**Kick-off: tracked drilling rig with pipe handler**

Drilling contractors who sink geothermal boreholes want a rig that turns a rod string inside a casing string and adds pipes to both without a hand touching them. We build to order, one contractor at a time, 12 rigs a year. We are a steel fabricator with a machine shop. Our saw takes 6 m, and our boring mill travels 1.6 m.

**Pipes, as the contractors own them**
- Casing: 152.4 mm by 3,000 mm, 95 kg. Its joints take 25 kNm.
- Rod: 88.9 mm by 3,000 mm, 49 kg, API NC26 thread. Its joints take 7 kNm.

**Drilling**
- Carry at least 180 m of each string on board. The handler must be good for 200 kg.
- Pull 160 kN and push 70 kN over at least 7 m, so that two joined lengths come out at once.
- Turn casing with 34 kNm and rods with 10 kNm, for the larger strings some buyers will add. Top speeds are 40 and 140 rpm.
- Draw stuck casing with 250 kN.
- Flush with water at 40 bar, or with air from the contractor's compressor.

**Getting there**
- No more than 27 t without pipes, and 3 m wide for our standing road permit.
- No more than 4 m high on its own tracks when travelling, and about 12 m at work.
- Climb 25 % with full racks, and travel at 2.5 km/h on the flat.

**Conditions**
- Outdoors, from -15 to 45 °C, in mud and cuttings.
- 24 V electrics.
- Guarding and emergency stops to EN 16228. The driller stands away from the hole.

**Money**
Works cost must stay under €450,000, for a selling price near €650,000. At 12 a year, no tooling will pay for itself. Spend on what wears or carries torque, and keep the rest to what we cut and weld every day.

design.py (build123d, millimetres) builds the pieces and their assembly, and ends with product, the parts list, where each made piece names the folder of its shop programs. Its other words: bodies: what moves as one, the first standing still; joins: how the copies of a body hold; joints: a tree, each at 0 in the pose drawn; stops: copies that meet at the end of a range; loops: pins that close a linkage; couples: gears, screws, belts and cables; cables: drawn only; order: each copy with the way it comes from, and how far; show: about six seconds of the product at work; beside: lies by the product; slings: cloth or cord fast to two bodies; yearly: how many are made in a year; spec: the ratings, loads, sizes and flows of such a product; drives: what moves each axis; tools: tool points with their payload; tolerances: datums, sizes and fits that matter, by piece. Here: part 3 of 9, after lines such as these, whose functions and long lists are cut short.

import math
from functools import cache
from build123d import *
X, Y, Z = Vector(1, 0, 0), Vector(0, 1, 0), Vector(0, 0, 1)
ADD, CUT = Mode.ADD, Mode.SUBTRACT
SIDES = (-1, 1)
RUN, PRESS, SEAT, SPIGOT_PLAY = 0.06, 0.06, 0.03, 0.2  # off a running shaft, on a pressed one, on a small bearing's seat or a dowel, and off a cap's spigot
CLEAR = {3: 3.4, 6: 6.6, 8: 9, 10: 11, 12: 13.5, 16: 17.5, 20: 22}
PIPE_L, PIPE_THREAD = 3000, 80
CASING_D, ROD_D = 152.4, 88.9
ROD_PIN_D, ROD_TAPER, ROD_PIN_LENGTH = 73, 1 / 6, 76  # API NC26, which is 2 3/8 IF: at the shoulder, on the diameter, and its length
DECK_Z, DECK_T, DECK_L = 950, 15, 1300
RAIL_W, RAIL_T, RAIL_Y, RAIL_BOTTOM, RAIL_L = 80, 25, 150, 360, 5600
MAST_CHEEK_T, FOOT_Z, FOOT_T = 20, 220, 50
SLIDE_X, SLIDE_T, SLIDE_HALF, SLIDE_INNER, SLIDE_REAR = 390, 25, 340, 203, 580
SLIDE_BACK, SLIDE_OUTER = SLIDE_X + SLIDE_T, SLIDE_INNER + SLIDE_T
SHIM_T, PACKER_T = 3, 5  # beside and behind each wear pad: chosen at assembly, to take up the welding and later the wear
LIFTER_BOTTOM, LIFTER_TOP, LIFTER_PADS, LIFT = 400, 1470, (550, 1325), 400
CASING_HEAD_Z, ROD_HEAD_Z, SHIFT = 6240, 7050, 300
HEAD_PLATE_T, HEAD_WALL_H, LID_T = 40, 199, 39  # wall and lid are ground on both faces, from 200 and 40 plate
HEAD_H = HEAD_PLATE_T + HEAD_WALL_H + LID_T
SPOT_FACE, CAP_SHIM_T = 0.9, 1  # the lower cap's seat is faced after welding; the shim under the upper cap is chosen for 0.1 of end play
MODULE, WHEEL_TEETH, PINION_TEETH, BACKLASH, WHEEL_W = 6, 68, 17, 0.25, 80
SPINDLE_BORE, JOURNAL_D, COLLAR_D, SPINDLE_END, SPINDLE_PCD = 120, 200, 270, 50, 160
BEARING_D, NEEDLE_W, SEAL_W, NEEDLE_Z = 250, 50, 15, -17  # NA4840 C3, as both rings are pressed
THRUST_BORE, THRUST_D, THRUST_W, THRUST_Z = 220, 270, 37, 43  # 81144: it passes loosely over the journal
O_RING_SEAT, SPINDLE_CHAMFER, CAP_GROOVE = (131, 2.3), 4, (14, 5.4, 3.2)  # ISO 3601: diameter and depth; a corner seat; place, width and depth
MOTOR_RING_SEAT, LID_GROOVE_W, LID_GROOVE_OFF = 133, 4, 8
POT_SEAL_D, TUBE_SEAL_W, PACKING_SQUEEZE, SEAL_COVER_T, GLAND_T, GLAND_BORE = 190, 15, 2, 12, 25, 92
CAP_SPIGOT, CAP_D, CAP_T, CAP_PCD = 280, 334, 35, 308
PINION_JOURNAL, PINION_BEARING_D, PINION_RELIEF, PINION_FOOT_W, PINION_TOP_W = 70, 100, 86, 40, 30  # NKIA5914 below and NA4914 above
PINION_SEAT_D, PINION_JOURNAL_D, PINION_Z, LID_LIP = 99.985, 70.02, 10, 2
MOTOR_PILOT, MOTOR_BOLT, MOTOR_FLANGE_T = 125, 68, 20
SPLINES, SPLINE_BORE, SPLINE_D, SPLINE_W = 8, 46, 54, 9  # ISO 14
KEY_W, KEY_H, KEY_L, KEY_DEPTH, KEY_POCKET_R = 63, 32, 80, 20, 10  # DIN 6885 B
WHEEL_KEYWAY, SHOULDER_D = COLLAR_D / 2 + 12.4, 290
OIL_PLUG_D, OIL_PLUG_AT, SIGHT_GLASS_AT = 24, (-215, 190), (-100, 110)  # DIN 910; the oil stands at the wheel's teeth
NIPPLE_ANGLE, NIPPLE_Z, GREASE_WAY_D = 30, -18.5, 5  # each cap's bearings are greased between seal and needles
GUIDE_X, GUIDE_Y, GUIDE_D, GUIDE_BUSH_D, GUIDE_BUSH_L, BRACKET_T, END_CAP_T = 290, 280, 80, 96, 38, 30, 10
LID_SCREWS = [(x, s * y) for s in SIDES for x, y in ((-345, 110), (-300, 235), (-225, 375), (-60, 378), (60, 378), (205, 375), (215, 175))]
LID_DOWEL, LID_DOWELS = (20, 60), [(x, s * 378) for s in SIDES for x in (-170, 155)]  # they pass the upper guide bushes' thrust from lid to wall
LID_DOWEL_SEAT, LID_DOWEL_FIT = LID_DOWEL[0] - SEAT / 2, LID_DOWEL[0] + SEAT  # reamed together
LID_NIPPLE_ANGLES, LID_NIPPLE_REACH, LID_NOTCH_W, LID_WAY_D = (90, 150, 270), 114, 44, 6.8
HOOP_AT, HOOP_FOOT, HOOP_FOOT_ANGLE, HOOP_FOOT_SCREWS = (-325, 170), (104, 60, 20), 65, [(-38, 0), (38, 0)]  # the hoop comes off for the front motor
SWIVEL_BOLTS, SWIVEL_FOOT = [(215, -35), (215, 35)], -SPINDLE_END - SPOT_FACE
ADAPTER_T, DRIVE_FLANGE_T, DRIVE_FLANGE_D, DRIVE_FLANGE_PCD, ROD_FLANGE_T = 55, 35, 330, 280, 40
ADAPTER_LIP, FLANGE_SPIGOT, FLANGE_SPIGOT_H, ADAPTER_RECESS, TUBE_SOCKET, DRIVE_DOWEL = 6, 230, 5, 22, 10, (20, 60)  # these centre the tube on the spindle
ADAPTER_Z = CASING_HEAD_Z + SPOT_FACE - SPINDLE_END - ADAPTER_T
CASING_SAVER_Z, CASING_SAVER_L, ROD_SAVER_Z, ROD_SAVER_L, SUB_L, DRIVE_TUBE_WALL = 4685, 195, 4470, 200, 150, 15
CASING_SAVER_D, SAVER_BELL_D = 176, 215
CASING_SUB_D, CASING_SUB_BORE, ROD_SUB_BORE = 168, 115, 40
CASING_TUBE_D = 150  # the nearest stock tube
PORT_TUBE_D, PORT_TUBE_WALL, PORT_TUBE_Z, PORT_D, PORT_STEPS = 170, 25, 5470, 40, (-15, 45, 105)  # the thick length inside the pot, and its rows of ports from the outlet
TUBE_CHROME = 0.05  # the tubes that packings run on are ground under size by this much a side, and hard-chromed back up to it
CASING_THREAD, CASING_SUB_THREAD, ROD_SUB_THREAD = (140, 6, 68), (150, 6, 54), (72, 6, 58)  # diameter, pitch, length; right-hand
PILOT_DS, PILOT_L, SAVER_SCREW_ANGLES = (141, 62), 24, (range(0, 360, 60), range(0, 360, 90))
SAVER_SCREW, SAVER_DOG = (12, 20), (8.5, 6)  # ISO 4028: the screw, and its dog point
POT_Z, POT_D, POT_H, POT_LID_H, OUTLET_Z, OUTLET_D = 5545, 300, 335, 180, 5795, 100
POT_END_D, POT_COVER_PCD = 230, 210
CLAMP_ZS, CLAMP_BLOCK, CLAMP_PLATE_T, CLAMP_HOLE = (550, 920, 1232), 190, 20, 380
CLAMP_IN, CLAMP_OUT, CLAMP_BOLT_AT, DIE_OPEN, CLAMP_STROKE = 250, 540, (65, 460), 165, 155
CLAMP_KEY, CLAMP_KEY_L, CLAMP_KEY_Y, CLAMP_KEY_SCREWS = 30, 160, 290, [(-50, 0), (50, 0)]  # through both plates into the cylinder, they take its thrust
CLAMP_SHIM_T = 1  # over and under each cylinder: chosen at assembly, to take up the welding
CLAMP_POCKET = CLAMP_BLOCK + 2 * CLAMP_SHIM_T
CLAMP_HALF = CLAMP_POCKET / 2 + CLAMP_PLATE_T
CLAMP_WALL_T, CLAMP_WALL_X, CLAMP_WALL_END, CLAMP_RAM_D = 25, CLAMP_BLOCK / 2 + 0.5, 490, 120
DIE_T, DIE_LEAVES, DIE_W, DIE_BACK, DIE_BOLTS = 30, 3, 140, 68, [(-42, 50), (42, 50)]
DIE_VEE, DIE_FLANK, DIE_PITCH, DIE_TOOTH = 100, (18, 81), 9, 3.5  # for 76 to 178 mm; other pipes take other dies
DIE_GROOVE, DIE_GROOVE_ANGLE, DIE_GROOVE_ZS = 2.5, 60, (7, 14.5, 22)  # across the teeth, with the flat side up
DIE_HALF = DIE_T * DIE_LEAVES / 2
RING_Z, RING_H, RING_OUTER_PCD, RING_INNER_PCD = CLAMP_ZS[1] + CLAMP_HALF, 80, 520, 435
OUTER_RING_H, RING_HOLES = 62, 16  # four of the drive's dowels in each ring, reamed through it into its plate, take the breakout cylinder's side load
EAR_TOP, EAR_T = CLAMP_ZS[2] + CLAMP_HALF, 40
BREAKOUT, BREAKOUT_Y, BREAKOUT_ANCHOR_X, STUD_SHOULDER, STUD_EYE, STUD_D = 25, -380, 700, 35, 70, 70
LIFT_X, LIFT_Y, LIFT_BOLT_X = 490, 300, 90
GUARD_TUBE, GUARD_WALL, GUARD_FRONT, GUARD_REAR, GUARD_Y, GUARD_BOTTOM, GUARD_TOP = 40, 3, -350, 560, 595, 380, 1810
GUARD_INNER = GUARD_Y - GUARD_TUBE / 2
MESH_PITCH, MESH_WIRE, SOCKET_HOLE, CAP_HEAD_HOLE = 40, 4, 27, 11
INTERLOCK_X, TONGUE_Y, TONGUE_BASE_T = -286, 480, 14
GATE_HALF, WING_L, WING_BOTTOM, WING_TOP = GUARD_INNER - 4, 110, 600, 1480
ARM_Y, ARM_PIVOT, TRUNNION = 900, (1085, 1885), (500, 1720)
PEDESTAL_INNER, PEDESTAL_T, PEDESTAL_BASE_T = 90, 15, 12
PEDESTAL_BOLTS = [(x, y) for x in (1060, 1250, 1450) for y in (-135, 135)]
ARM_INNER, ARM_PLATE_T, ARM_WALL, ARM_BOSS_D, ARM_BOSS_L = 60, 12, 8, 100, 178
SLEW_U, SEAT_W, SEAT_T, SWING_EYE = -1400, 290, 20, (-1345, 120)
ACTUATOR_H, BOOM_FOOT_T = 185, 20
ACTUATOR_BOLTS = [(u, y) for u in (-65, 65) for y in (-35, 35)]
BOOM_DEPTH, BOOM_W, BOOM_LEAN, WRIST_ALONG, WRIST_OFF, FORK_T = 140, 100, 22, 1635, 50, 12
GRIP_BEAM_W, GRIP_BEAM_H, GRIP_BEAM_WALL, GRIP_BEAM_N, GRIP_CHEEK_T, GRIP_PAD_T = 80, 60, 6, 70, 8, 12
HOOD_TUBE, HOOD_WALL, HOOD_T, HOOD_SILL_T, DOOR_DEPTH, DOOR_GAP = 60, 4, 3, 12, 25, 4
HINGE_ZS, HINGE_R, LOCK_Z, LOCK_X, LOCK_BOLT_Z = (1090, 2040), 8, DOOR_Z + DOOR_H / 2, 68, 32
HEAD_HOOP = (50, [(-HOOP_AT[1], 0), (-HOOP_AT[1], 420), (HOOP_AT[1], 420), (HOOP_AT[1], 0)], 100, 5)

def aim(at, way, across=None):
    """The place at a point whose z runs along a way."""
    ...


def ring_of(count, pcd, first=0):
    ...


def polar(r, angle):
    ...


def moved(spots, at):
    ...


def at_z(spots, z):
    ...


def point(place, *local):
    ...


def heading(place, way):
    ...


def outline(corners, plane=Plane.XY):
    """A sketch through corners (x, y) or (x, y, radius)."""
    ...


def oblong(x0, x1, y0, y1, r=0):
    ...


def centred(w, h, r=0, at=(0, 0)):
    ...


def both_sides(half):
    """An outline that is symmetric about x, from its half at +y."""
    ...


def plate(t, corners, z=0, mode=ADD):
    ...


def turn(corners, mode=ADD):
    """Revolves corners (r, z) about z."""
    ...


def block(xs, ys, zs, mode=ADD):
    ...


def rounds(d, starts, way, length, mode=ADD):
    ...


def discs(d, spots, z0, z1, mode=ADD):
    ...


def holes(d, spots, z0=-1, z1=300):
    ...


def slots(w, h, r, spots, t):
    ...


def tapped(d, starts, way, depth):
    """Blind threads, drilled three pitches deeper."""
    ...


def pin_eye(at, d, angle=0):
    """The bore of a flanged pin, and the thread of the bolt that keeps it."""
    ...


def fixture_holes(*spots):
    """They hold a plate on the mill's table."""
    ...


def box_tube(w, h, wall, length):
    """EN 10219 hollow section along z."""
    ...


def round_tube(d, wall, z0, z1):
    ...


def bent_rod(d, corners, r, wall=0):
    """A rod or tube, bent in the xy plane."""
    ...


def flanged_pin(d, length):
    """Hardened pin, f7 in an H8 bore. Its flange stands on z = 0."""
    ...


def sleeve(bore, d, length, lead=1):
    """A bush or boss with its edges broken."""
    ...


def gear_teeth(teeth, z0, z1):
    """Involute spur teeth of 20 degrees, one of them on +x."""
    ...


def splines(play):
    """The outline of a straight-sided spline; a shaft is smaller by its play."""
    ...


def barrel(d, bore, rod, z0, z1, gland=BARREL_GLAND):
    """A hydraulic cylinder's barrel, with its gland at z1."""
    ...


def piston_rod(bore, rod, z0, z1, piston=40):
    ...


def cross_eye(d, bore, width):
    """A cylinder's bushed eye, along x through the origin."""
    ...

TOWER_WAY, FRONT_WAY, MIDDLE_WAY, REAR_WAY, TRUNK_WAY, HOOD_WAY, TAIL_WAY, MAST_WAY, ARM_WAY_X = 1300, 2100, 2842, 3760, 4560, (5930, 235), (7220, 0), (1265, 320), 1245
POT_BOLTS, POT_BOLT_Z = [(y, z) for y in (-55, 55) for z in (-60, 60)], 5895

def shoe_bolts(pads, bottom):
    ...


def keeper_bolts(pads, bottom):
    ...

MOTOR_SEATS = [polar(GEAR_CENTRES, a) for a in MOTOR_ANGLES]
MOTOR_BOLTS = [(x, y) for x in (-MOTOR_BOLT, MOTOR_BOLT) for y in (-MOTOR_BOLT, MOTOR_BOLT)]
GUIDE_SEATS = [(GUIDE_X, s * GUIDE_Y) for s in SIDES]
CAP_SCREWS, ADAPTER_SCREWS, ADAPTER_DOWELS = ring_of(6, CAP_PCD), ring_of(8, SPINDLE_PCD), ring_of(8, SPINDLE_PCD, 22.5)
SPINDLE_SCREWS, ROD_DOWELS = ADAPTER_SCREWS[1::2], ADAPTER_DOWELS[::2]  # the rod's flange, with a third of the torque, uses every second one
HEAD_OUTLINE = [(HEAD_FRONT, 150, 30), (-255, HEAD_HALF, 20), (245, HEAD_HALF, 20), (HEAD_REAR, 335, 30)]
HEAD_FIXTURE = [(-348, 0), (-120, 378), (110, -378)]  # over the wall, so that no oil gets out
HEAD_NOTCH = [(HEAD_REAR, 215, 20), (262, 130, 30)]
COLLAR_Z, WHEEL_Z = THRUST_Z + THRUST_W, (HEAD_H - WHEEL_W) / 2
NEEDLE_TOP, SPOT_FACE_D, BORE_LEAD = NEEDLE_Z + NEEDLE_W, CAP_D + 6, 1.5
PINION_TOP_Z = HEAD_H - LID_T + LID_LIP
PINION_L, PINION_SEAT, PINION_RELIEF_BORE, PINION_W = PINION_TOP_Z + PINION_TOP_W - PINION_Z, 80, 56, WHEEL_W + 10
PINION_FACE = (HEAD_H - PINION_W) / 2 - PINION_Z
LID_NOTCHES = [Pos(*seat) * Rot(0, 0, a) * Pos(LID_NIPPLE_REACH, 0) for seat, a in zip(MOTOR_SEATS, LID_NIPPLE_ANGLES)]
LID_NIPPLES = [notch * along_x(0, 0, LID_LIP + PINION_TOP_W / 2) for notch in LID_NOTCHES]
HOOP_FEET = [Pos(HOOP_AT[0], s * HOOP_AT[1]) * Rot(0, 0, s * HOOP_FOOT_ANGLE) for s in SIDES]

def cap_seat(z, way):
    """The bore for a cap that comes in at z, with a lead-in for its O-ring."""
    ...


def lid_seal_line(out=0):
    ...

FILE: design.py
def make_head_lid():
    with BuildPart() as p:
        plate(LID_T, both_sides(HEAD_OUTLINE + HEAD_NOTCH))
        cap_seat(LID_T, -1)
        holes(GUIDE_BUSH_D, GUIDE_SEATS)
        holes(PINION_RELIEF, MOTOR_SEATS)
        holes(PINION_SEAT_D, MOTOR_SEATS, LID_LIP)
        holes(MOTOR_PILOT, MOTOR_SEATS, LID_LIP + PINION_TOP_W)
        holes(MOTOR_RING_SEAT, MOTOR_SEATS, LID_T - O_RING_SEAT[1])
        tapped(12, at_z(SWIVEL_BOLTS + [spot for at in MOTOR_SEATS for spot in moved(MOTOR_BOLTS, at)], LID_T), -Z, 24)
        extrude(Face(lid_seal_line(LID_GROOVE_W / 2), [lid_seal_line(-LID_GROOVE_W / 2)]), amount=O_RING_SEAT[1], dir=Z, mode=CUT)
        holes(CLEAR[12], LID_SCREWS)
        holes(OIL_PLUG_D, [OIL_PLUG_AT])
        holes(LID_DOWEL_FIT, LID_DOWELS)
        tapped(12, [point(foot, *at, LID_T) for foot in HOOP_FEET for at in HOOP_FOOT_SCREWS], -Z, 24)
        bay = outline(oblong(0, 2 * LID_NOTCH_W, -LID_NOTCH_W / 2, LID_NOTCH_W / 2, 6)).face()
        extrude([notch * bay for notch in LID_NOTCHES], amount=LID_T, dir=Z, mode=CUT)
        for nipple in LID_NIPPLES:
            rounds(8, [nipple.position], heading(nipple, -Z), 8, CUT)
            rounds(LID_WAY_D, [nipple.position], heading(nipple, -Z), LID_NIPPLE_REACH - PINION_BEARING_D / 2 + 2, CUT)
        fixture_holes(*HEAD_FIXTURE)
    return p.part


def make_lid_seal():  # as it is before its groove squeezes it by 23 %
    with BuildPart() as p:
        line = lid_seal_line()
        with BuildSketch(Plane(line @ 0, z_dir=line % 0)) as section:
            Circle(1.5)
        sweep(section.sketch, line)
    return p.part


def make_cap_shim():
    with BuildPart() as p:
        round_tube(CAP_D, (CAP_D - CAP_SPIGOT - 1) / 2, 0, CAP_SHIM_T)
        holes(CLEAR[12], CAP_SCREWS)
    return p.part


def plug(flats, height):
    discs(OIL_PLUG_D, [(0, 0)], -14, 0)
    discs(29, [(0, 0)], 0, 4)
    plate(height, ring_of(6, flats / math.cos(math.pi / 6)), 4)


def make_oil_plug():
    with BuildPart() as p:
        plug(22, 9)
    return p.part


def make_breather():
    with BuildPart() as p:
        plug(24, 9)
        discs(32, [(0, 0)], 13, 34)
    return p.part


def make_sight_glass():
    with BuildPart() as p:
        plug(27, 6)
        holes(18, [(0, 0)], 7)
    return p.part


def make_grease_nipple():
    with BuildPart() as p:
        turn([(0, -6), (4, -6), (4, 0), (2.5, 0), (2.5, 7), (3.2, 8), (2, 11), (0, 11)])
        plate(3, ring_of(6, 9 / math.cos(math.pi / 6)))
    return p.part


def make_guide_bush():
    with BuildPart() as p:
        sleeve(GUIDE_D + 0.1, GUIDE_BUSH_D + PRESS, GUIDE_BUSH_L)
    return p.part


NIPPLE = aim((*polar(CAP_D / 2, NIPPLE_ANGLE), NIPPLE_Z), (*polar(1, NIPPLE_ANGLE), 0))


def make_bearing_cap():
    with BuildPart() as p:
        r, spigot, seat, (z, w, deep) = (BEARING_D - PRESS) / 2, (CAP_SPIGOT - SPIGOT_PLAY) / 2, (THRUST_D + 0.05) / 2, CAP_GROOVE
        turn([(r + 1, -CAP_T), (CAP_D / 2 - 2, -CAP_T), (CAP_D / 2, 2 - CAP_T), (CAP_D / 2, 0), (spigot, 0), (spigot, z), (spigot - deep, z), (spigot - deep, z + w), (spigot, z + w),
              (spigot, 58), (spigot - 1, 60), (seat + 1, 60), (seat, 59), (seat, THRUST_Z), (THRUST_BORE / 2 + 3, THRUST_Z), (THRUST_BORE / 2 + 3, NEEDLE_TOP), (r, NEEDLE_TOP), (r, 1 - CAP_T)])
        holes(CLEAR[12], CAP_SCREWS, -CAP_T, 0)
        tapped(8, [NIPPLE.position], heading(NIPPLE, -Z), 8)
        rounds(GREASE_WAY_D, [NIPPLE.position], heading(NIPPLE, -Z), CAP_D / 2 - r + 2, CUT)
    return p.part


def make_spindle():
    with BuildPart() as p:
        bore, journal, step, collar = SPINDLE_BORE / 2, (JOURNAL_D + PRESS) / 2, (THRUST_BORE + SEAT) / 2, (COLLAR_D + PRESS) / 2
        seat, deep = O_RING_SEAT[0] / 2, O_RING_SEAT[1]
        end = [(bore, deep - SPINDLE_END), (seat, deep - SPINDLE_END), (seat, -SPINDLE_END), (journal - SPINDLE_CHAMFER, -SPINDLE_END), (journal, SPINDLE_CHAMFER - SPINDLE_END),
               (journal, NEEDLE_TOP), (step - 1, NEEDLE_TOP), (step, NEEDLE_TOP + 3), (step, COLLAR_Z)]
        turn([*end, (SHOULDER_D / 2, COLLAR_Z), (SHOULDER_D / 2, WHEEL_Z), (collar, WHEEL_Z), (collar, HEAD_H - COLLAR_Z - 3), (collar - 1, HEAD_H - COLLAR_Z),
              *((r, HEAD_H - z) for r, z in reversed(end))])
        for s in SIDES:
            floor = Plane((s * (COLLAR_D / 2 - KEY_DEPTH), 0, HEAD_H / 2), x_dir=Y, z_dir=s * X)
            extrude(outline(centred(KEY_W, KEY_L + 2 * KEY_POCKET_R, KEY_POCKET_R), floor), amount=40, dir=s * X, mode=CUT)
        tapped(20, at_z(ADAPTER_SCREWS, -SPINDLE_END), Z, 40)
        tapped(20, at_z(SPINDLE_SCREWS, HEAD_H + SPINDLE_END), -Z, 36)
        holes(DRIVE_DOWEL[0] - SEAT, ADAPTER_DOWELS, -SPINDLE_END, DRIVE_DOWEL[1] / 2 + 8 - SPINDLE_END)
    return p.part


def make_wheel_key():
    with BuildPart() as p:
        block((0, KEY_H), (-KEY_W / 2, KEY_W / 2), (-KEY_L / 2, KEY_L / 2))
    return p.part


def make_gear_wheel():
    with BuildPart() as p:
        gear_teeth(WHEEL_TEETH, 0, WHEEL_W)
        holes(COLLAR_D, [(0, 0)])
        block((-WHEEL_KEYWAY, WHEEL_KEYWAY), (-KEY_W / 2, KEY_W / 2), (0, WHEEL_W), CUT)
        fixture_holes(*ring_of(4, 330, 45))
    return p.part


def make_pinion():
    with BuildPart() as p:
        gear_teeth(PINION_TEETH, PINION_FACE, PINION_FACE + PINION_W)
        journal, top = PINION_JOURNAL_D / 2, PINION_L - PINION_TOP_W
        turn([(0, 0), (journal - 1, 0), (journal, 2), (journal, PINION_FOOT_W), (39, PINION_FOOT_W), (42, PINION_FOOT_W + 3), (42, top - 3), (39, top), (journal, top),
              (journal, PINION_L - 2), (journal - 1, PINION_L), (0, PINION_L)])
        holes(SPLINE_BORE, [(0, 0)])
        holes(PINION_RELIEF_BORE, [(0, 0)], 0, PINION_L - PINION_SEAT)
        plate(PINION_SEAT, splines(0), PINION_L - PINION_SEAT, CUT)
    return p.part


def make_o_ring(bore, cord):  # as it is before its seat squeezes it by a fifth
    with BuildPart() as p:
        Torus((bore + cord) / 2, cord / 2)
    return p.part


def make_packing(shaft, d):  # as it is before the shaft squeezes it
    with BuildPart() as p:
        turn(oblong(shaft / 2 - PACKING_SQUEEZE, (d + PRESS) / 2, 0, TUBE_SEAL_W))
    return p.part


def make_bearing_ring(bore, d, width):
    with BuildPart() as p:
        round_tube(d, (d - bore) / 2, 0, width)
    return p.part


def motor_case(height):
    plate(MOTOR_FLANGE_T, centred(168, 168, 16))
    pilot = PINION_TOP_Z + PINION_TOP_W + 0.2 - HEAD_H  # it keeps the pinion's upper bearing in its seat
    turn([(0, pilot), (MOTOR_PILOT / 2, pilot), (MOTOR_PILOT / 2, 0), (62, 0), (62, 60), (75, 75), (75, height - 170), (70, height - 170), (70, height - 110), (75, height - 110),
          (75, height - 10), (65, height), (0, height)])
    block((-58, 58), (-50, 50), (height - 90, height + 20))
    holes(60.2, [(0, 0)], pilot, 60)
    holes(CLEAR[12], MOTOR_BOLTS, 0, MOTOR_FLANGE_T)


def make_casing_motor():
    with BuildPart() as p:
        motor_case(400)
    return p.part


def make_rod_motor():
    with BuildPart() as p:
        motor_case(380)
    return p.part


def make_motor_shaft():  # splined, from the motor's flange
    with BuildPart() as p:
        top, r = PINION_Z + PINION_L - HEAD_H, SPLINE_BORE / 2 - 0.02
        turn([(0, top - PINION_SEAT), (r - 1, top - PINION_SEAT), (r, top - PINION_SEAT + 1), (r, top), (30, top), (30, 59.9), (0, 59.9)])
        plate(PINION_SEAT - 3, splines(RUN), top - PINION_SEAT + 3)
    return p.part


def make_swivel_stem():  # from the top of the spindle
    with BuildPart() as p:
        turn([(20, 0), (100, 0), (100, 20), (45, 20), (45, 250), (20, 250)])
        holes(CLEAR[20], SPINDLE_SCREWS)
    return p.part


def make_swivel_body():
    with BuildPart() as p:
        turn([(45.1, 130), (60, 130), (60, 380), (45, 400), (0, 400), (0, 250.2), (45.1, 250.2)])
        block((50, 200), (-20, 20), (150, 190))
        block((178, 200), (-20, 20), (SWIVEL_FOOT, 190))
        block((178, 240), (-52, 52), (SWIVEL_FOOT, SWIVEL_FOOT + 15))
        holes(CLEAR[12], SWIVEL_BOLTS, SWIVEL_FOOT, 0)
    return p.part


def make_head_hoop():
    with BuildPart() as p:
        bent_rod(*HEAD_HOOP)
    return p.part


def make_hoop_foot():  # the hole in its middle vents the tube
    with BuildPart() as p:
        plate(HOOP_FOOT[2], centred(*HOOP_FOOT[:2], 25))
        holes(CLEAR[12], HOOP_FOOT_SCREWS + [(0, 0)])
    return p.part


# ---------------------------------------------------------------- drive tubes and discharge pot

CASING_PIN_L, ROD_PIN_L = (PILOT_L + length + 2 * pitch for _, pitch, length in (CASING_SUB_THREAD, ROD_SUB_THREAD))
CASING_SUB_Z, ROD_SUB_Z = CASING_SAVER_Z + CASING_SAVER_L - CASING_PIN_L, ROD_SAVER_Z + ROD_SAVER_L - ROD_PIN_L
CASING_TUBE_Z, ROD_TUBE_Z = CASING_SUB_Z + SUB_L, ROD_SUB_Z + SUB_L
ROD_FLANGE_Z = ROD_HEAD_Z + SPOT_FACE - SPINDLE_END - ROD_FLANGE_T
FLANGE_BOLTS, FLANGE_DOWELS = ring_of(12, DRIVE_FLANGE_PCD), ring_of(6, DRIVE_FLANGE_PCD, 15)  # the dowels take the torque


def make_casing_adapter():  # its lip centres it on the spindle, and its spigot centres the flange; the screws' heads lie in the recess
    with BuildPart() as p:
        bore, r, lip, spigot, top = SPINDLE_BORE / 2, DRIVE_FLANGE_D / 2, JOURNAL_D / 2 + PRESS, (FLANGE_SPIGOT - 0.05) / 2, ADAPTER_T + ADAPTER_LIP
        turn([(bore, ADAPTER_RECESS), (100, ADAPTER_RECESS), (100, -FLANGE_SPIGOT_H), (spigot - 0.5, -FLANGE_SPIGOT_H), (spigot, 0.5 - FLANGE_SPIGOT_H), (spigot, 0), (r - 1, 0), (r, 1),
              (r, ADAPTER_T - 1), (r - 1, ADAPTER_T), (120, ADAPTER_T), (120, top), (lip + 1, top), (lip, top - 1), (lip, ADAPTER_T), (bore, ADAPTER_T)])
        holes(CLEAR[20], ADAPTER_SCREWS)
        holes(DRIVE_DOWEL[0] + SEAT, ADAPTER_DOWELS)
        holes(20, FLANGE_BOLTS)
        holes(DRIVE_DOWEL[0] - SEAT, FLANGE_DOWELS, 0, DRIVE_DOWEL[1] / 2 + 8)
    return p.part


def make_casing_flange():
    with BuildPart() as p:
        sleeve(SPINDLE_BORE, DRIVE_FLANGE_D, DRIVE_FLANGE_T)
        holes(FLANGE_SPIGOT, [(0, 0)], DRIVE_FLANGE_T - FLANGE_SPIGOT_H - O_RING_SEAT[1])
        holes(PORT_TUBE_D, [(0, 0)], 0, TUBE_SOCKET)
        holes(CLEAR[20], FLANGE_BOLTS)
        holes(DRIVE_DOWEL[0] + SEAT, FLANGE_DOWELS)
    return p.part

def make_port_tube():  # quenched and tempered; ground and chromed, as the packings run on it. The cuttings leave through its ports, whose edges are dressed round
    with BuildPart() as p:
        round_tube(PORT_TUBE_D - 2 * TUBE_CHROME, PORT_TUBE_WALL - TUBE_CHROME, 0, ADAPTER_Z - DRIVE_FLANGE_T + TUBE_SOCKET - PORT_TUBE_Z)
        for way, step in zip((X, Y, X), PORT_STEPS):
            for s in SIDES:
                rounds(PORT_D, [(0, 0, OUTLET_Z + step - PORT_TUBE_Z)], s * way, PORT_TUBE_D, CUT)
    return p.part


def make_casing_drive_tube():  # butt-welded through its whole wall at both ends
    with BuildPart() as p:
        round_tube(CASING_TUBE_D, DRIVE_TUBE_WALL, 0, PORT_TUBE_Z - CASING_TUBE_Z)
    return p.part


def pipe_pin(d, pitch, length, z=0):
    """The corners of a threaded pin that begins at z, with its chamfer and relief."""
    r, relief = d / 2, d / 2 - 0.75 * pitch
    return [(r - 4, z), (r, z + 4), (r, z + length), (relief, z + length), (relief, z + length + 2 * pitch)]


def sub_pin(k, thread):
    """Likewise, behind a plain pilot."""
    r = PILOT_DS[k] / 2
    return [(r - 1, 0), (r, 1), (r, PILOT_L), *pipe_pin(*thread, PILOT_L)[1:]]


def saver_socket(k, thread, top):
    """The corners of a box in which that pin's nose and its shoulder both bear."""
    (d, pitch, length), r = thread, (PILOT_DS[k] + SPIGOT_PLAY) / 2
    step = top - length - 2 * pitch
    return [(d / 2, top), (d / 2, step), (r, step), (r, step - PILOT_L)]


def round_the_pilot(k, nose, out=0):
    """The places of a saver's screws, so far outside its sub's pilot, with z pointing out."""
    return [aim((*polar(PILOT_DS[k] / 2 + out, a), nose + PILOT_L / 2), (*polar(1, a), 0)) for a in SAVER_SCREW_ANGLES[k]]


def dog_seats(k):
    """Drilled through the saver's holes once it is made up."""
    for place in round_the_pilot(k, 0):
        rounds(SAVER_DOG[0], [place.position], heading(place, -Z), SAVER_DOG[1] + 0.5, CUT)


def saver_screw_holes(k, nose):
    for place in round_the_pilot(k, nose, -2):
        rounds(SAVER_SCREW[0], [place.position], heading(place, Z), 30, CUT)


def make_saver_screw():  # from the root of its dog point
    with BuildPart() as p:
        (d, length), (dog_d, dog_l) = SAVER_SCREW, SAVER_DOG
        discs(d, [(0, 0)], 0, length - dog_l)
        discs(dog_d - 0.1, [(0, 0)], -dog_l, 0)
        plate(8, ring_of(6, 6 / math.cos(math.pi / 6)), length - dog_l - 8, CUT)
    return p.part


def make_casing_sub():  # no wider than the port tube, so that the pot slides off over it
    with BuildPart() as p:
        r, tube, bore = CASING_SUB_D / 2, CASING_TUBE_D / 2, CASING_SUB_BORE / 2
        turn([(bore, 0), *sub_pin(0, CASING_SUB_THREAD), (r, CASING_PIN_L), (r, SUB_L - 30), (tube, SUB_L), (tube - DRIVE_TUBE_WALL, SUB_L), (bore, SUB_L - 20)])
        dog_seats(0)
    return p.part


def make_casing_saver():  # its pin bottoms in the casing's box, and takes the wear; the bell leads the casing onto it
    with BuildPart() as p:
        bore, bell, mouth, r = CASING_SUB_BORE / 2, SAVER_BELL_D / 2, CASING_D / 2 + 4, CASING_SAVER_D / 2
        turn([(bore, 0), *pipe_pin(*CASING_THREAD), (mouth, PIPE_THREAD), (mouth, 45), (bell - 8, 0), (bell, 0), (bell, 30), (r, 95), (r, CASING_SAVER_L),
              *saver_socket(0, CASING_SUB_THREAD, CASING_SAVER_L), (bore, CASING_SAVER_L - CASING_PIN_L)])
        saver_screw_holes(0, CASING_SAVER_L - CASING_PIN_L)
    return p.part


def make_rod_flange():
    with BuildPart() as p:
        sleeve(50, 210, ROD_FLANGE_T)
        holes(ROD_D, [(0, 0)], 0, TUBE_SOCKET)
        holes(CLEAR[20], SPINDLE_SCREWS)
        holes(DRIVE_DOWEL[0] + SEAT, ROD_DOWELS)
    return p.part


def make_rod_drive_tube():  # ground and chromed, as the gland's packing runs on it
    with BuildPart() as p:
        round_tube(ROD_D - 2 * TUBE_CHROME, DRIVE_TUBE_WALL - TUBE_CHROME, 0, ROD_FLANGE_Z + TUBE_SOCKET - ROD_TUBE_Z)
    return p.part


def make_rod_sub():  # its straight thread takes the saver, which crosses over to the rods' tapered one
    with BuildPart() as p:
        turn([(ROD_SUB_BORE / 2, 0), *sub_pin(1, ROD_SUB_THREAD), (ROD_D / 2, ROD_PIN_L), (ROD_D / 2, SUB_L), (ROD_SUB_BORE / 2, SUB_L)])
        dog_seats(1)
    return p.part


def make_rod_saver():
    with BuildPart() as p:
        bore = ROD_SUB_BORE / 2
        turn([(bore, 0), ((ROD_PIN_D - ROD_TAPER * ROD_PIN_LENGTH) / 2, 0), (ROD_PIN_D / 2, ROD_PIN_LENGTH), (ROD_D / 2, ROD_PIN_LENGTH), (ROD_D / 2, ROD_SAVER_L),
              *saver_socket(1, ROD_SUB_THREAD, ROD_SAVER_L), (bore, ROD_SAVER_L - ROD_PIN_L)])
        saver_screw_holes(1, ROD_SAVER_L - ROD_PIN_L)
    return p.part


POT_BORE, POT_FLAT, POT_FLAT_DEPTH, POT_FOOT_T = PORT_TUBE_D + 6, 70, 15, 15
POT_COVER_BOLTS, POT_FOOT_X = ring_of(6, POT_COVER_PCD), SLIDE_X - SHIM_T - POT_FOOT_T


def make_pot():
    with BuildPart() as p:
        r, z = POT_D / 2, OUTLET_Z - POT_Z
        turn([(POT_BORE / 2, TUBE_SEAL_W), (POT_SEAL_D / 2, TUBE_SEAL_W), (POT_SEAL_D / 2, 0), (POT_END_D / 2, 0), (POT_END_D / 2, 5), (122, 10), (122, 85), (r, 175, 250), (r, POT_H), (r - 30, POT_H), (r - 30, 200), (POT_BORE / 2, 150)])
        block((-r, POT_FLAT_DEPTH - r), (-r, r), (z - POT_FLAT, z + POT_FLAT), CUT)
        rounds(OUTLET_D - 20, [(0, 0, z)], -X, r, CUT)
        tapped(8, at_z(POT_COVER_BOLTS, 0), Z, 16)
    return p.part


def make_pot_lid():
    with BuildPart() as p:
        r = POT_D / 2
        turn([(r - 30, 0), (r, 0), (r, 50, 90), (POT_END_D / 2, 135), (POT_END_D / 2, POT_LID_H), (POT_SEAL_D / 2, POT_LID_H), (POT_SEAL_D / 2, POT_LID_H - TUBE_SEAL_W),
              (POT_BORE / 2, POT_LID_H - TUBE_SEAL_W), (POT_BORE / 2, 90)])
        tapped(8, at_z(POT_COVER_BOLTS, POT_LID_H), -Z, 16)
    return p.part


def make_pot_cover():  # holds a packing in against the return flow
    with BuildPart() as p:
        round_tube(POT_END_D, (POT_END_D - POT_BORE) / 2, 0, SEAL_COVER_T)
        holes(CLEAR[8], POT_COVER_BOLTS)
    return p.part


def make_rod_gland():  # on the casing spindle, round the rod's drive tube
    with BuildPart() as p:
        sleeve(GLAND_BORE, JOURNAL_D, GLAND_T)
        holes(SPINDLE_BORE, [(0, 0)], GLAND_T - TUBE_SEAL_W)
        holes(CLEAR[20], SPINDLE_SCREWS)
    return p.part


def make_gland_cover():
    with BuildPart() as p:
        round_tube(JOURNAL_D, (JOURNAL_D - GLAND_BORE) / 2, 0, SEAL_COVER_T)
        holes(CLEAR[20], SPINDLE_SCREWS)
    return p.part


def make_outlet_flange():
    with BuildPart() as p:
        turn([(OUTLET_D / 2 - 10, 0), (62, 0), (62, 40), (90, 55), (90, 85), (OUTLET_D / 2 - 10, 85)])
    return p.part


ELBOW_X, ELBOW_REACH, ELBOW_RISE = POT_FLAT_DEPTH - POT_D / 2 - 85, 215, 620


def make_discharge_elbow():  # bought bend with its riser
    with BuildPart() as p:
        bent_rod(OUTLET_D, [(0, 0), (-ELBOW_REACH, 0), (-ELBOW_REACH, ELBOW_RISE)], 200, 8)
    return p.part


def make_discharge_cup():
    with BuildPart() as p:
        turn([(42, 0), (52, 0), (62, 40), (62, 300), (48, 370), (42, 370)])
    return p.part


def make_pot_holder():
    with BuildPart() as p:
        plate(25, [(POT_D / 2, -160), (300, -160, 40), (POT_FOOT_X, -70), (POT_FOOT_X, 70), (230, 70, 30), (POT_D / 2, -15)])
    return p.part


def pot_foot(t):
    plate(t, centred(160, 180, 10))
    holes(CLEAR[16], POT_BOLTS)


def make_pot_foot():
    with BuildPart() as p:
        pot_foot(POT_FOOT_T)
    return p.part


def make_pot_shim():  # chosen at assembly, to centre the pot on the tube
    with BuildPart() as p:
        pot_foot(SHIM_T)
    return p.part


# ---------------------------------------------------------------- clamps and casing lifter

CLAMP_BOLTS = [(j * CLAMP_BOLT_AT[0], s * CLAMP_BOLT_AT[1]) for s in SIDES for j in SIDES]
CLAMP_SHOULDER = [(285, 180, 80), (130, 420, 40)]  # it carries the jaws' thrust round the opening
CLAMP_FRONT = [*((-x, y, r) for x, y, r in CLAMP_SHOULDER), (-130, CLAMP_OUT - 35, 10), (130, CLAMP_OUT - 35, 10)]
OUTER_RING_BOLTS = ring_of(RING_HOLES, RING_OUTER_PCD, 180 / RING_HOLES)
INNER_RING_BOLTS = [(x, y) for x, y in ring_of(RING_HOLES, RING_INNER_PCD, 180 / RING_HOLES) if abs(x) > CLAMP_WALL_X]  # none under the rams
OUTER_RING_DOWELS, INNER_RING_DOWELS = (ring_of(4, pcd, 45) for pcd in (RING_OUTER_PCD, RING_INNER_PCD))
GUARD_STAY_Z = GUARD_BOTTOM + GUARD_TUBE / 2


def make_lifter_plate():
    with BuildPart() as p:
        half = [(SLIDE_HALF, 0), (SLIDE_HALF, EAR_TOP - LIFTER_BOTTOM), (SLIDE_OUTER, EAR_TOP - LIFTER_BOTTOM + 10), (SLIDE_OUTER, LIFTER_TOP - LIFTER_BOTTOM)]
        plate(SLIDE_T, half + [(-y, z) for y, z in reversed(half)])
        holes(CLEAR[12], [(s * RAIL_Y, z) for s in SIDES for z in shoe_bolts(LIFTER_PADS, LIFTER_BOTTOM)])
    return p.part


def make_lifter_side():
    with BuildPart() as p:
        plate(SLIDE_T, oblong(0, SLIDE_REAR - SLIDE_BACK, 0, LIFTER_TOP - LIFTER_BOTTOM))
        holes(CLEAR[16], keeper_bolts(LIFTER_PADS, LIFTER_BOTTOM))
    return p.part


def make_lifter_ear():  # from the drill axis
    with BuildPart() as p:
        plate(EAR_T, [(SLIDE_BACK, SLIDE_OUTER), (620, SLIDE_OUTER, 20), (775, 310, 40), (775, 440, 40), (620, GUARD_INNER), (500, GUARD_INNER), (SLIDE_BACK, SLIDE_HALF)])
        holes(CLEAR[20], [(LIFT_X, LIFT_Y)])
        holes(STUD_D + 0.4, [(BREAKOUT_ANCHOR_X, -BREAKOUT_Y)])
        tapped(12, [(GUARD_REAR, GUARD_INNER, EAR_T / 2)], -Y, 24)
    return p.part


def make_guard_stay():
    with BuildPart() as p:
        plate(GUARD_INNER - SLIDE_HALF, centred(SLIDE_T, 50))
        tapped(12, [(0, 0, GUARD_INNER - SLIDE_HALF)], -Z, 24)
    return p.part


def clamp_openings():
    holes(CLAMP_HOLE, [(0, 0)])
    holes(CLEAR[20], CLAMP_BOLTS)
    slots(CLAMP_KEY_L + 10, CLAMP_KEY + 0.2, 3, [(0, s * CLAMP_KEY_Y) for s in SIDES], CLAMP_PLATE_T)


def make_clamp_key():  # from the plate's outer face
    with BuildPart() as p:
        plate(CLAMP_KEY, centred(CLAMP_KEY_L, CLAMP_KEY), -CLAMP_KEY)
        holes(CLEAR[12], CLAMP_KEY_SCREWS, -CLAMP_KEY)
    return p.part


def make_clamp_plate():
    with BuildPart() as p:
        plate(CLAMP_PLATE_T, both_sides(CLAMP_FRONT + [(130, 340, 30), (SLIDE_X, 320)]))
        clamp_openings()
        holes(16, OUTER_RING_BOLTS)
        holes(DRIVE_DOWEL[0] - SEAT, OUTER_RING_DOWELS)
    return p.part


def make_breakout_plate():
    with BuildPart() as p:
        plate(CLAMP_PLATE_T, both_sides(CLAMP_FRONT + CLAMP_SHOULDER[::-1]))
        clamp_openings()
        holes(CLEAR[16], INNER_RING_BOLTS)  # in the upper plate, the key reaches the ring's screws through these
        holes(DRIVE_DOWEL[0] - SEAT, INNER_RING_DOWELS)
        holes(STUD_D + 0.4, [(0, BREAKOUT_Y)])
    return p.part


def make_clamp_wall():  # a pair of them takes the pipe's torque from each cylinder
    with BuildPart() as p:
        plate(CLAMP_WALL_T, oblong(0, CLAMP_WALL_END - SLIDE_INNER, -CLAMP_POCKET / 2, CLAMP_POCKET / 2))
    return p.part


def make_clamp_web():
    with BuildPart() as p:
        plate(CLAMP_WALL_T, oblong(CLAMP_WALL_X + CLAMP_WALL_T, SLIDE_X, -CLAMP_POCKET / 2, CLAMP_POCKET / 2))
    return p.part


def make_clamp_cylinder():  # block cylinder, with y pointing away from the drill axis
    with BuildPart() as p:
        half = CLAMP_BLOCK / 2
        block((-half, half), (CLAMP_IN, CLAMP_OUT), (-half, half))
        rounds(CLAMP_RAM_D + 0.2, [(0, CLAMP_IN, 0)], Y, CLAMP_STROKE + 105, CUT)
        for s in SIDES:
            floor = s * (CLAMP_HALF - CLAMP_KEY)
            block((-half, half), (CLAMP_KEY_Y - CLAMP_KEY / 2, CLAMP_KEY_Y + CLAMP_KEY / 2), (floor, s * half), CUT)
            rounds(12, at_z(moved(CLAMP_KEY_SCREWS, (0, CLAMP_KEY_Y)), floor), -s * Z, 18, CUT)
            rounds(20, at_z(CLAMP_BOLTS[2:], s * half), -s * Z, 30, CUT)
    return p.part


def make_clamp_shim():  # slid in from outside
    with BuildPart() as p:
        plate(CLAMP_SHIM_T, oblong(-CLAMP_BLOCK / 2, CLAMP_BLOCK / 2, CLAMP_IN, CLAMP_OUT, 5))
        holes(CLEAR[20], CLAMP_BOLTS[2:])
        slots(CLAMP_KEY_L + 10, CLAMP_KEY + 2, 3, [(0, CLAMP_KEY_Y)], CLAMP_SHIM_T)
    return p.part


def make_clamp_ram():  # its pocket holds the die at the back and both sides
    with BuildPart() as p:
        block((-92, 92), (CLAMP_HOLE / 2, CLAMP_IN - 1), (-DIE_HALF - 35, 62))
        block((-DIE_W / 2 - 0.2, DIE_W / 2 + 0.2), (DIE_OPEN, DIE_OPEN + DIE_BACK), (-DIE_HALF, 62), CUT)
        rounds(CLAMP_RAM_D, [(0, CLAMP_IN - 1, 0)], Y, CLAMP_STROKE + 106)
        holes(12, moved(DIE_BOLTS, (0, DIE_OPEN)), -DIE_HALF - 28, 0)
    return p.part


def on_flank(along, deep, s=1):
    """A place on the side s of a die's vee: from the apex, and into the die."""
    out, back = polar(1, DIE_VEE / 2 - 90)
    return s * (along * out - deep * back), along * back + deep * out


def die_outline():
    steps = round(2 * (DIE_FLANK[1] - DIE_FLANK[0]) / DIE_PITCH)
    teeth = [on_flank(DIE_FLANK[0] + k * DIE_PITCH / 2, DIE_TOOTH * (k % 2)) for k in range(steps + 1)]
    half = [(teeth[0][0], 3, 5), *teeth, (DIE_W / 2, teeth[-1][1]), (DIE_W / 2, DIE_BACK)]
    return half + [(-x, *rest) for x, *rest in reversed(half)]


def make_clamp_die():  # one leaf of a vee, from its apex. Its upright teeth take the torque; the grooves across them take the string's weight
    with BuildPart() as p:
        plate(DIE_T, die_outline())
        rise = DIE_GROOVE * math.tan(math.radians(DIE_GROOVE_ANGLE))
        for s in SIDES:
            way, inward = Vector(on_flank(1, 0, s)), Vector(on_flank(0, 1, s))
            for z in DIE_GROOVE_ZS:
                start = way * (DIE_FLANK[0] - 5) + Z * z
                extrude(Face(Wire.make_polygon([start - inward * DIE_GROOVE, start + inward * DIE_GROOVE, start - inward * DIE_GROOVE + Z * (2 * rise)])), amount=DIE_FLANK[1], dir=way, mode=CUT)
        holes(CLEAR[12], DIE_BOLTS)
    return p.part


def make_breakout_outer_ring():
    with BuildPart() as p:
        round_tube(560, 40, 0, OUTER_RING_H)
        holes(CLEAR[16], OUTER_RING_BOLTS)
        holes(DRIVE_DOWEL[0] + SEAT, OUTER_RING_DOWELS)
    return p.part


def make_breakout_inner_ring():
    with BuildPart() as p:
        round_tube(479.8, 45, 8, RING_H)
        holes(16, INNER_RING_BOLTS, RING_H - 30, RING_H)
        holes(DRIVE_DOWEL[0] + SEAT, INNER_RING_DOWELS, RING_H - 45, RING_H)
    return p.part


def make_breakout_stud():
    with BuildPart() as p:
        spigot, r, top = STUD_D / 2, (STUD_D - RUN) / 2, STUD_SHOULDER + STUD_EYE + 0.5
        turn([(0, 2 - CLAMP_PLATE_T), (spigot - 1, 2 - CLAMP_PLATE_T), (spigot, 3 - CLAMP_PLATE_T), (spigot, 0), (56, 0), (56, STUD_SHOULDER), (r, STUD_SHOULDER), (r, top - 1), (r - 1, top), (0, top)])
        tapped(16, [(0, 0, top)], -Z, 30)
    return p.part


def make_breakout_barrel():
    with BuildPart() as p:
        barrel(120, 100, 45, 60, 420)
        cross_eye(130, STUD_D, STUD_EYE)
    return p.part


def make_breakout_rod():
    with BuildPart() as p:
        piston_rod(100, 45, 80 - BREAKOUT_ANCHOR_X, -45, 60)
        cross_eye(120, STUD_D, STUD_EYE)
    return p.part


def make_lifter_barrel():
    with BuildPart() as p:
        plate(15, centred(220, 110, 15))
        barrel(120, 100, 70, 0, 640)
        holes(CLEAR[16], [(s * LIFT_BOLT_X, 0) for s in SIDES])
    return p.part


def make_lifter_rod():
    with BuildPart() as p:
        end = EAR_TOP - EAR_T - FOOT_Z - FOOT_T
        piston_rod(100, 70, 20, end, 590 - 20 - LIFT)
        holes(20, [(0, 0)], end - 40, end)
    return p.part


# ---------------------------------------------------------------- guard

GUARD_H, GUARD_RAIL_L, GATE_RAIL_L = GUARD_TOP - GUARD_BOTTOM, GUARD_REAR - GUARD_FRONT - GUARD_TUBE, 2 * (GATE_HALF - GUARD_TUBE)
STOP_BOLTS, GUARD_STOP_X, WING_STOP_Z = [(-22, 0), (22, 0)], -170, 1380
WING_X, WING_Y = GUARD_FRONT - WING_L, GUARD_Y + GUARD_TUBE

def guard_bolt_hole(z, inward):
    """The bolt's head bears on the tube's inner wall; the socket passes the outer one."""
    rounds(CLEAR[12], [(0, 0, z)], inward, GUARD_TUBE, CUT)
    rounds(SOCKET_HOLE, [(0, 0, z)], -inward, GUARD_TUBE, CUT)


def switch_holes(zs):
    """Likewise for the cap screws of a switch that sits on the tube's side at -x."""
    rounds(CLEAR[6], [(0, 0, z) for z in zs], -X, GUARD_TUBE, CUT)
    rounds(CAP_HEAD_HOLE, [(0, 0, z) for z in zs], X, GUARD_TUBE, CUT)


def make_guard_post():
    with BuildPart() as p:
        box_tube(GUARD_TUBE, GUARD_TUBE, GUARD_WALL, GUARD_H)
    return p.part


def make_guard_rear_post():
    with BuildPart() as p:
        box_tube(GUARD_TUBE, GUARD_TUBE, GUARD_WALL, GUARD_H)
        guard_bolt_hole(EAR_TOP - EAR_T / 2 - GUARD_BOTTOM, Y)
    return p.part


def make_guard_low_rail():
    with BuildPart() as p:
        box_tube(GUARD_TUBE, GUARD_TUBE, GUARD_WALL, GUARD_RAIL_L)
        guard_bolt_hole(SLIDE_X + SLIDE_T / 2 - GUARD_FRONT - GUARD_TUBE / 2, X)
    return p.part


def make_guard_top_rail():
    with BuildPart() as p:
        box_tube(GUARD_TUBE, GUARD_TUBE, GUARD_WALL, GUARD_RAIL_L)
        switch_holes([at + x - GUARD_FRONT - GUARD_TUBE / 2 for at in (GUARD_STOP_X, INTERLOCK_X) for x, _ in STOP_BOLTS])
    return p.part


def make_gate_rail():
    with BuildPart() as p:
        box_tube(GUARD_TUBE, GUARD_TUBE, GUARD_WALL, GATE_RAIL_L)
        switch_holes([GATE_RAIL_L / 2 + TONGUE_Y + y for y, _ in STOP_BOLTS])
    return p.part


def make_gate_interlock():  # z points from the guard's rail across the gate
    with BuildPart() as p:
        half, slot = INTERLOCK_X - GUARD_FRONT - GUARD_TUBE / 2 - TONGUE_BASE_T, GUARD_INNER - TONGUE_Y
        plate(slot + 40, centred(2 * half, GUARD_TUBE, 3))
        block((-half, 0), (-3, 3), (slot - 13, slot + 13), CUT)
        holes(6, STOP_BOLTS, 0, 14)
    return p.part


def make_gate_tongue():
    with BuildPart() as p:
        plate(TONGUE_BASE_T, centred(64, 30, 4))
        block((-10, 10), (-2, 2), (0, TONGUE_BASE_T + 26))
        holes(6, STOP_BOLTS)
    return p.part


def make_wing_post():
    with BuildPart() as p:
        box_tube(GUARD_TUBE, GUARD_TUBE, GUARD_WALL, WING_TOP - WING_BOTTOM)
        switch_holes([WING_STOP_Z + z - WING_BOTTOM for z, _ in STOP_BOLTS])
    return p.part


def make_wing_rail():
    with BuildPart() as p:
        box_tube(GUARD_TUBE, GUARD_TUBE, GUARD_WALL, WING_L)
    return p.part


def make_gate_stop():
    with BuildPart() as p:
        plate(20, oblong(0, 50, -35, 0))
    return p.part


def make_mesh(w, h):  # welded wire mesh, its wires square
    with BuildPart() as p:
        across, up = round(w / MESH_PITCH), round(h / MESH_PITCH)
        step_x, step_y = (w - MESH_WIRE) / across, (h - MESH_WIRE) / up
        gap = Wire.make_rect(step_x - MESH_WIRE, step_y - MESH_WIRE)
        extrude(Face(Wire.make_rect(w, h), [place * gap for place in GridLocations(step_x, step_y, across, up)]), amount=MESH_WIRE, dir=Z, clean=False)
    return p.part


def make_stop_box():
    with BuildPart() as p:
        plate(55, centred(76, 76, 8))
        holes(6, STOP_BOLTS, 0, 15)
    return p.part


def make_emergency_stop_button():
    with BuildPart() as p:
        turn([(0, 55), (14, 55), (14, 68), (30, 70), (30, 80), (20, 88), (0, 90)])
    return p.part


def make_hinge_pin_leaf():  # weld-on hinge along z, on the face y = -HINGE_R
    with BuildPart() as p:
        discs(9.9, [(0, 0)], -50, 50)
        for ends in ((-50, -25), (25, 50)):
            discs(2 * HINGE_R, [(0, 0)], *ends)
            block((-22, -3), (-HINGE_R, 0), ends)
    return p.part


def make_hinge_middle_leaf():
    with BuildPart() as p:
        discs(2 * HINGE_R, [(0, 0)], -24.9, 24.9)
        block((3, 22), (-HINGE_R, 0), (-24.5, 24.5))
        holes(10, [(0, 0)], -25)
    return p.part


def make_lock_body():  # behind the door, with z pointing out
    with BuildPart() as p:
        plate(12, centred(30, 90, 8), -12)
        discs(26, [(0, 0)], -70, 0)
        holes(16.2, [(0, 0)], -70, 0)
        holes(6, [(0, s * LOCK_BOLT_Z) for s in SIDES], -12, 0)
    return p.part


def make_lock_cam():
    with BuildPart() as p:
        cam = HOOD_T - DOOR_DEPTH - HOOD_TUBE
        discs(16, [(0, 0)], cam - 5, 0.1)
        discs(24, [(0, 0)], 0.1, 14)
        block((-4, 4), (-11, 11), (14, 30))
        plate(5, oblong(-14, 60, -12, 12, 8), cam - 5)
    return p.part


# ---------------------------------------------------------------- handling arms

def from_swing(x, z):
    return x - ARM_PIVOT[0], z - ARM_PIVOT[1]


PEDESTAL_STOP_AT, DISPLAY_AT, DISPLAY_BOLTS = (860, 1620), (400, 1340), [(-50, 0), (50, 0)]
PEDESTAL_BACK_X, PEDESTAL_OUTER = 1300, PEDESTAL_INNER + PEDESTAL_T
DISPLAY_ARM_BOLTS, PEDESTAL_RIB, PEDESTAL_RIB_AT, PEDESTAL_RIB_LS = [(785, 1280), (785, 1170)], (10, 30), (1010, 1770), (680, 270)


def make_pedestal_plate():  # from the swing pin
    with BuildPart() as p:
        foot, back = DECK_Z + PEDESTAL_BASE_T - ARM_PIVOT[1], PEDESTAL_BACK_X - ARM_PIVOT[0]
        plate(PEDESTAL_T, [(-560, -90, 40), (-380, -70, 60), (-50, 100, 70), (back - 40, 40, 80), (back, -140), (back, -740, 40), (260, foot + 70, 40), (400, foot + 40, 10), (400, foot),
                           (-40, foot), (-20, -690, 20), (-180, -690, 20), (-190, -775, 20), (-440, -745, 30), (-440, -440, 80), (-680, -250, 50), (-660, -110, 40)])
        pin_eye((0, 0), 50)
        pin_eye(from_swing(*TRUNNION), 40)
        holes(CLEAR[6], moved(STOP_BOLTS, from_swing(*PEDESTAL_STOP_AT)))
        holes(12, [from_swing(*at) for at in DISPLAY_ARM_BOLTS])
    return p.part


def make_pedestal_rib():
    with BuildPart() as p:
        plate(PEDESTAL_RIB_LS[0], centred(*PEDESTAL_RIB))
    return p.part


def make_pedestal_cross_rib():
    with BuildPart() as p:
        plate(PEDESTAL_RIB_LS[1], centred(*PEDESTAL_RIB))
    return p.part


def make_pedestal_base():
    with BuildPart() as p:
        plate(PEDESTAL_BASE_T, oblong(-70, 410, -165, 165, 15))
        holes(CLEAR[12], moved(PEDESTAL_BOLTS, (-ARM_PIVOT[0], 0)))
        slots(120, 140, 10, [(ARM_WAY_X + 15 - ARM_PIVOT[0], 0)], PEDESTAL_BASE_T)  # hose way
    return p.part


def make_pedestal_back():  # the pipes' ends bear on it
    with BuildPart() as p:
        plate(12, centred(420, 580, 20))
    return p.part


def make_display_arm():  # from the display's middle
    with BuildPart() as p:
        plate(8, [(-230, 245, 10), (60, 245, 20), (30, 190, 20), (-80, 130, 40), (-80, -60, 20), (200, -60, 20), (200, -200, 20), (415, -200, 20), (415, -25, 20), (330, 60, 20),
                  (330, 300, 20), (100, 285, 20), (-230, 285, 10)])
        holes(CLEAR[12], moved(DISPLAY_ARM_BOLTS, (-DISPLAY_AT[0], -DISPLAY_AT[1])))
        holes(CLEAR[8], DISPLAY_BOLTS)
    return p.part


def make_display():
    with BuildPart() as p:
        plate(110, centred(200, 230, 15))
        plate(30, centred(170, 190, 8), 80, CUT)
        holes(8, DISPLAY_BOLTS, 0, 20)
    return p.part


def make_arm_plate():
    with BuildPart() as p:
        plate(ARM_PLATE_T, [(95, -105, 75), (70, 95, 70), (-380, 205, 500), (-1180, 278, 300), (SLEW_U + 100, SEAT_W), (SLEW_U - 85, SEAT_W), (SLEW_U - 85, 190, 60), (-1400, 50, 50),
                            (-1280, 60, 60), (-1130, 135, 300), (-420, 55, 600)])
        holes(ARM_BOSS_D + 0.4, [(0, 0)])
        pin_eye(SWING_EYE, 40)
        with BuildSketch():
            with Locations((-275, 72)):
                SlotOverall(150, 40, rotation=-18)
        extrude(amount=ARM_PLATE_T, mode=CUT)
        fixture_holes((-500, 130))
    return p.part


def make_arm_box():
    with BuildPart() as p:
        box_tube(100, 2 * ARM_INNER, ARM_WALL, 820)
    return p.part


def make_arm_boss():
    with BuildPart() as p:
        r, length = ARM_BOSS_D / 2, ARM_BOSS_L
        turn([(31, 0), (r - 1, 0), (r, 1), (r, length - 1), (r - 1, length), (31, length), (30, length - 1), (30, length - 50), (27, length - 50), (27, 50), (30, 50), (30, 1)])
    return p.part


def make_swing_bush():
    with BuildPart() as p:
        sleeve(50, 60 + PRESS, 50)
    return p.part


def make_actuator_seat():
    with BuildPart() as p:
        plate(SEAT_T, centred(200, 200, 25))
        holes(CLEAR[16], ACTUATOR_BOLTS)
    return p.part


def make_swing_pin():
    with BuildPart() as p:
        flanged_pin(50, 2 * PEDESTAL_OUTER)
    return p.part


def make_trunnion_pin():
    with BuildPart() as p:
        flanged_pin(40, 52)
    return p.part


def make_elbow_pin():
    with BuildPart() as p:
        flanged_pin(40, 2 * (ARM_INNER + ARM_PLATE_T))
    return p.part


def make_wrist_pin():
    with BuildPart() as p:
        flanged_pin(40, BOOM_W + 2 * FORK_T)
    return p.part


def make_pitch_base_pin():
    with BuildPart() as p:
        flanged_pin(30, BOOM_W + 2 * FORK_T)
    return p.part


def make_pitch_rod_pin():
    with BuildPart() as p:
        flanged_pin(30, GRIP_BEAM_W + 2 * GRIP_CHEEK_T)
    return p.part


def make_swing_barrel():  # from its trunnions
    with BuildPart() as p:
        half = PEDESTAL_INNER - 0.5
        block((-half, half), (-52, 52), (-45, 45))
        discs(80, [(0, 0)], -50, 50, CUT)
        barrel(95, 80, 45, -520, 720)
        for s in SIDES:
            rounds(40, [(s * half, 0, 0)], -s * X, 40, CUT)
    return p.part


def make_swing_rod():
    with BuildPart() as p:
        piston_rod(80, 45, -1290, -32, 55)
        cross_eye(85, 40, 2 * ARM_INNER - 1)
    return p.part


def make_slew_housing():
    with BuildPart() as p:
        turn([(0, 0), (98, 0), (98, ACTUATOR_H - 32), (60.1, ACTUATOR_H - 32), (60.1, 50), (0, 50)])
        block((80, 115), (-40, 40), (30, 120))
        holes(16, ACTUATOR_BOLTS, 0, 32)
    return p.part
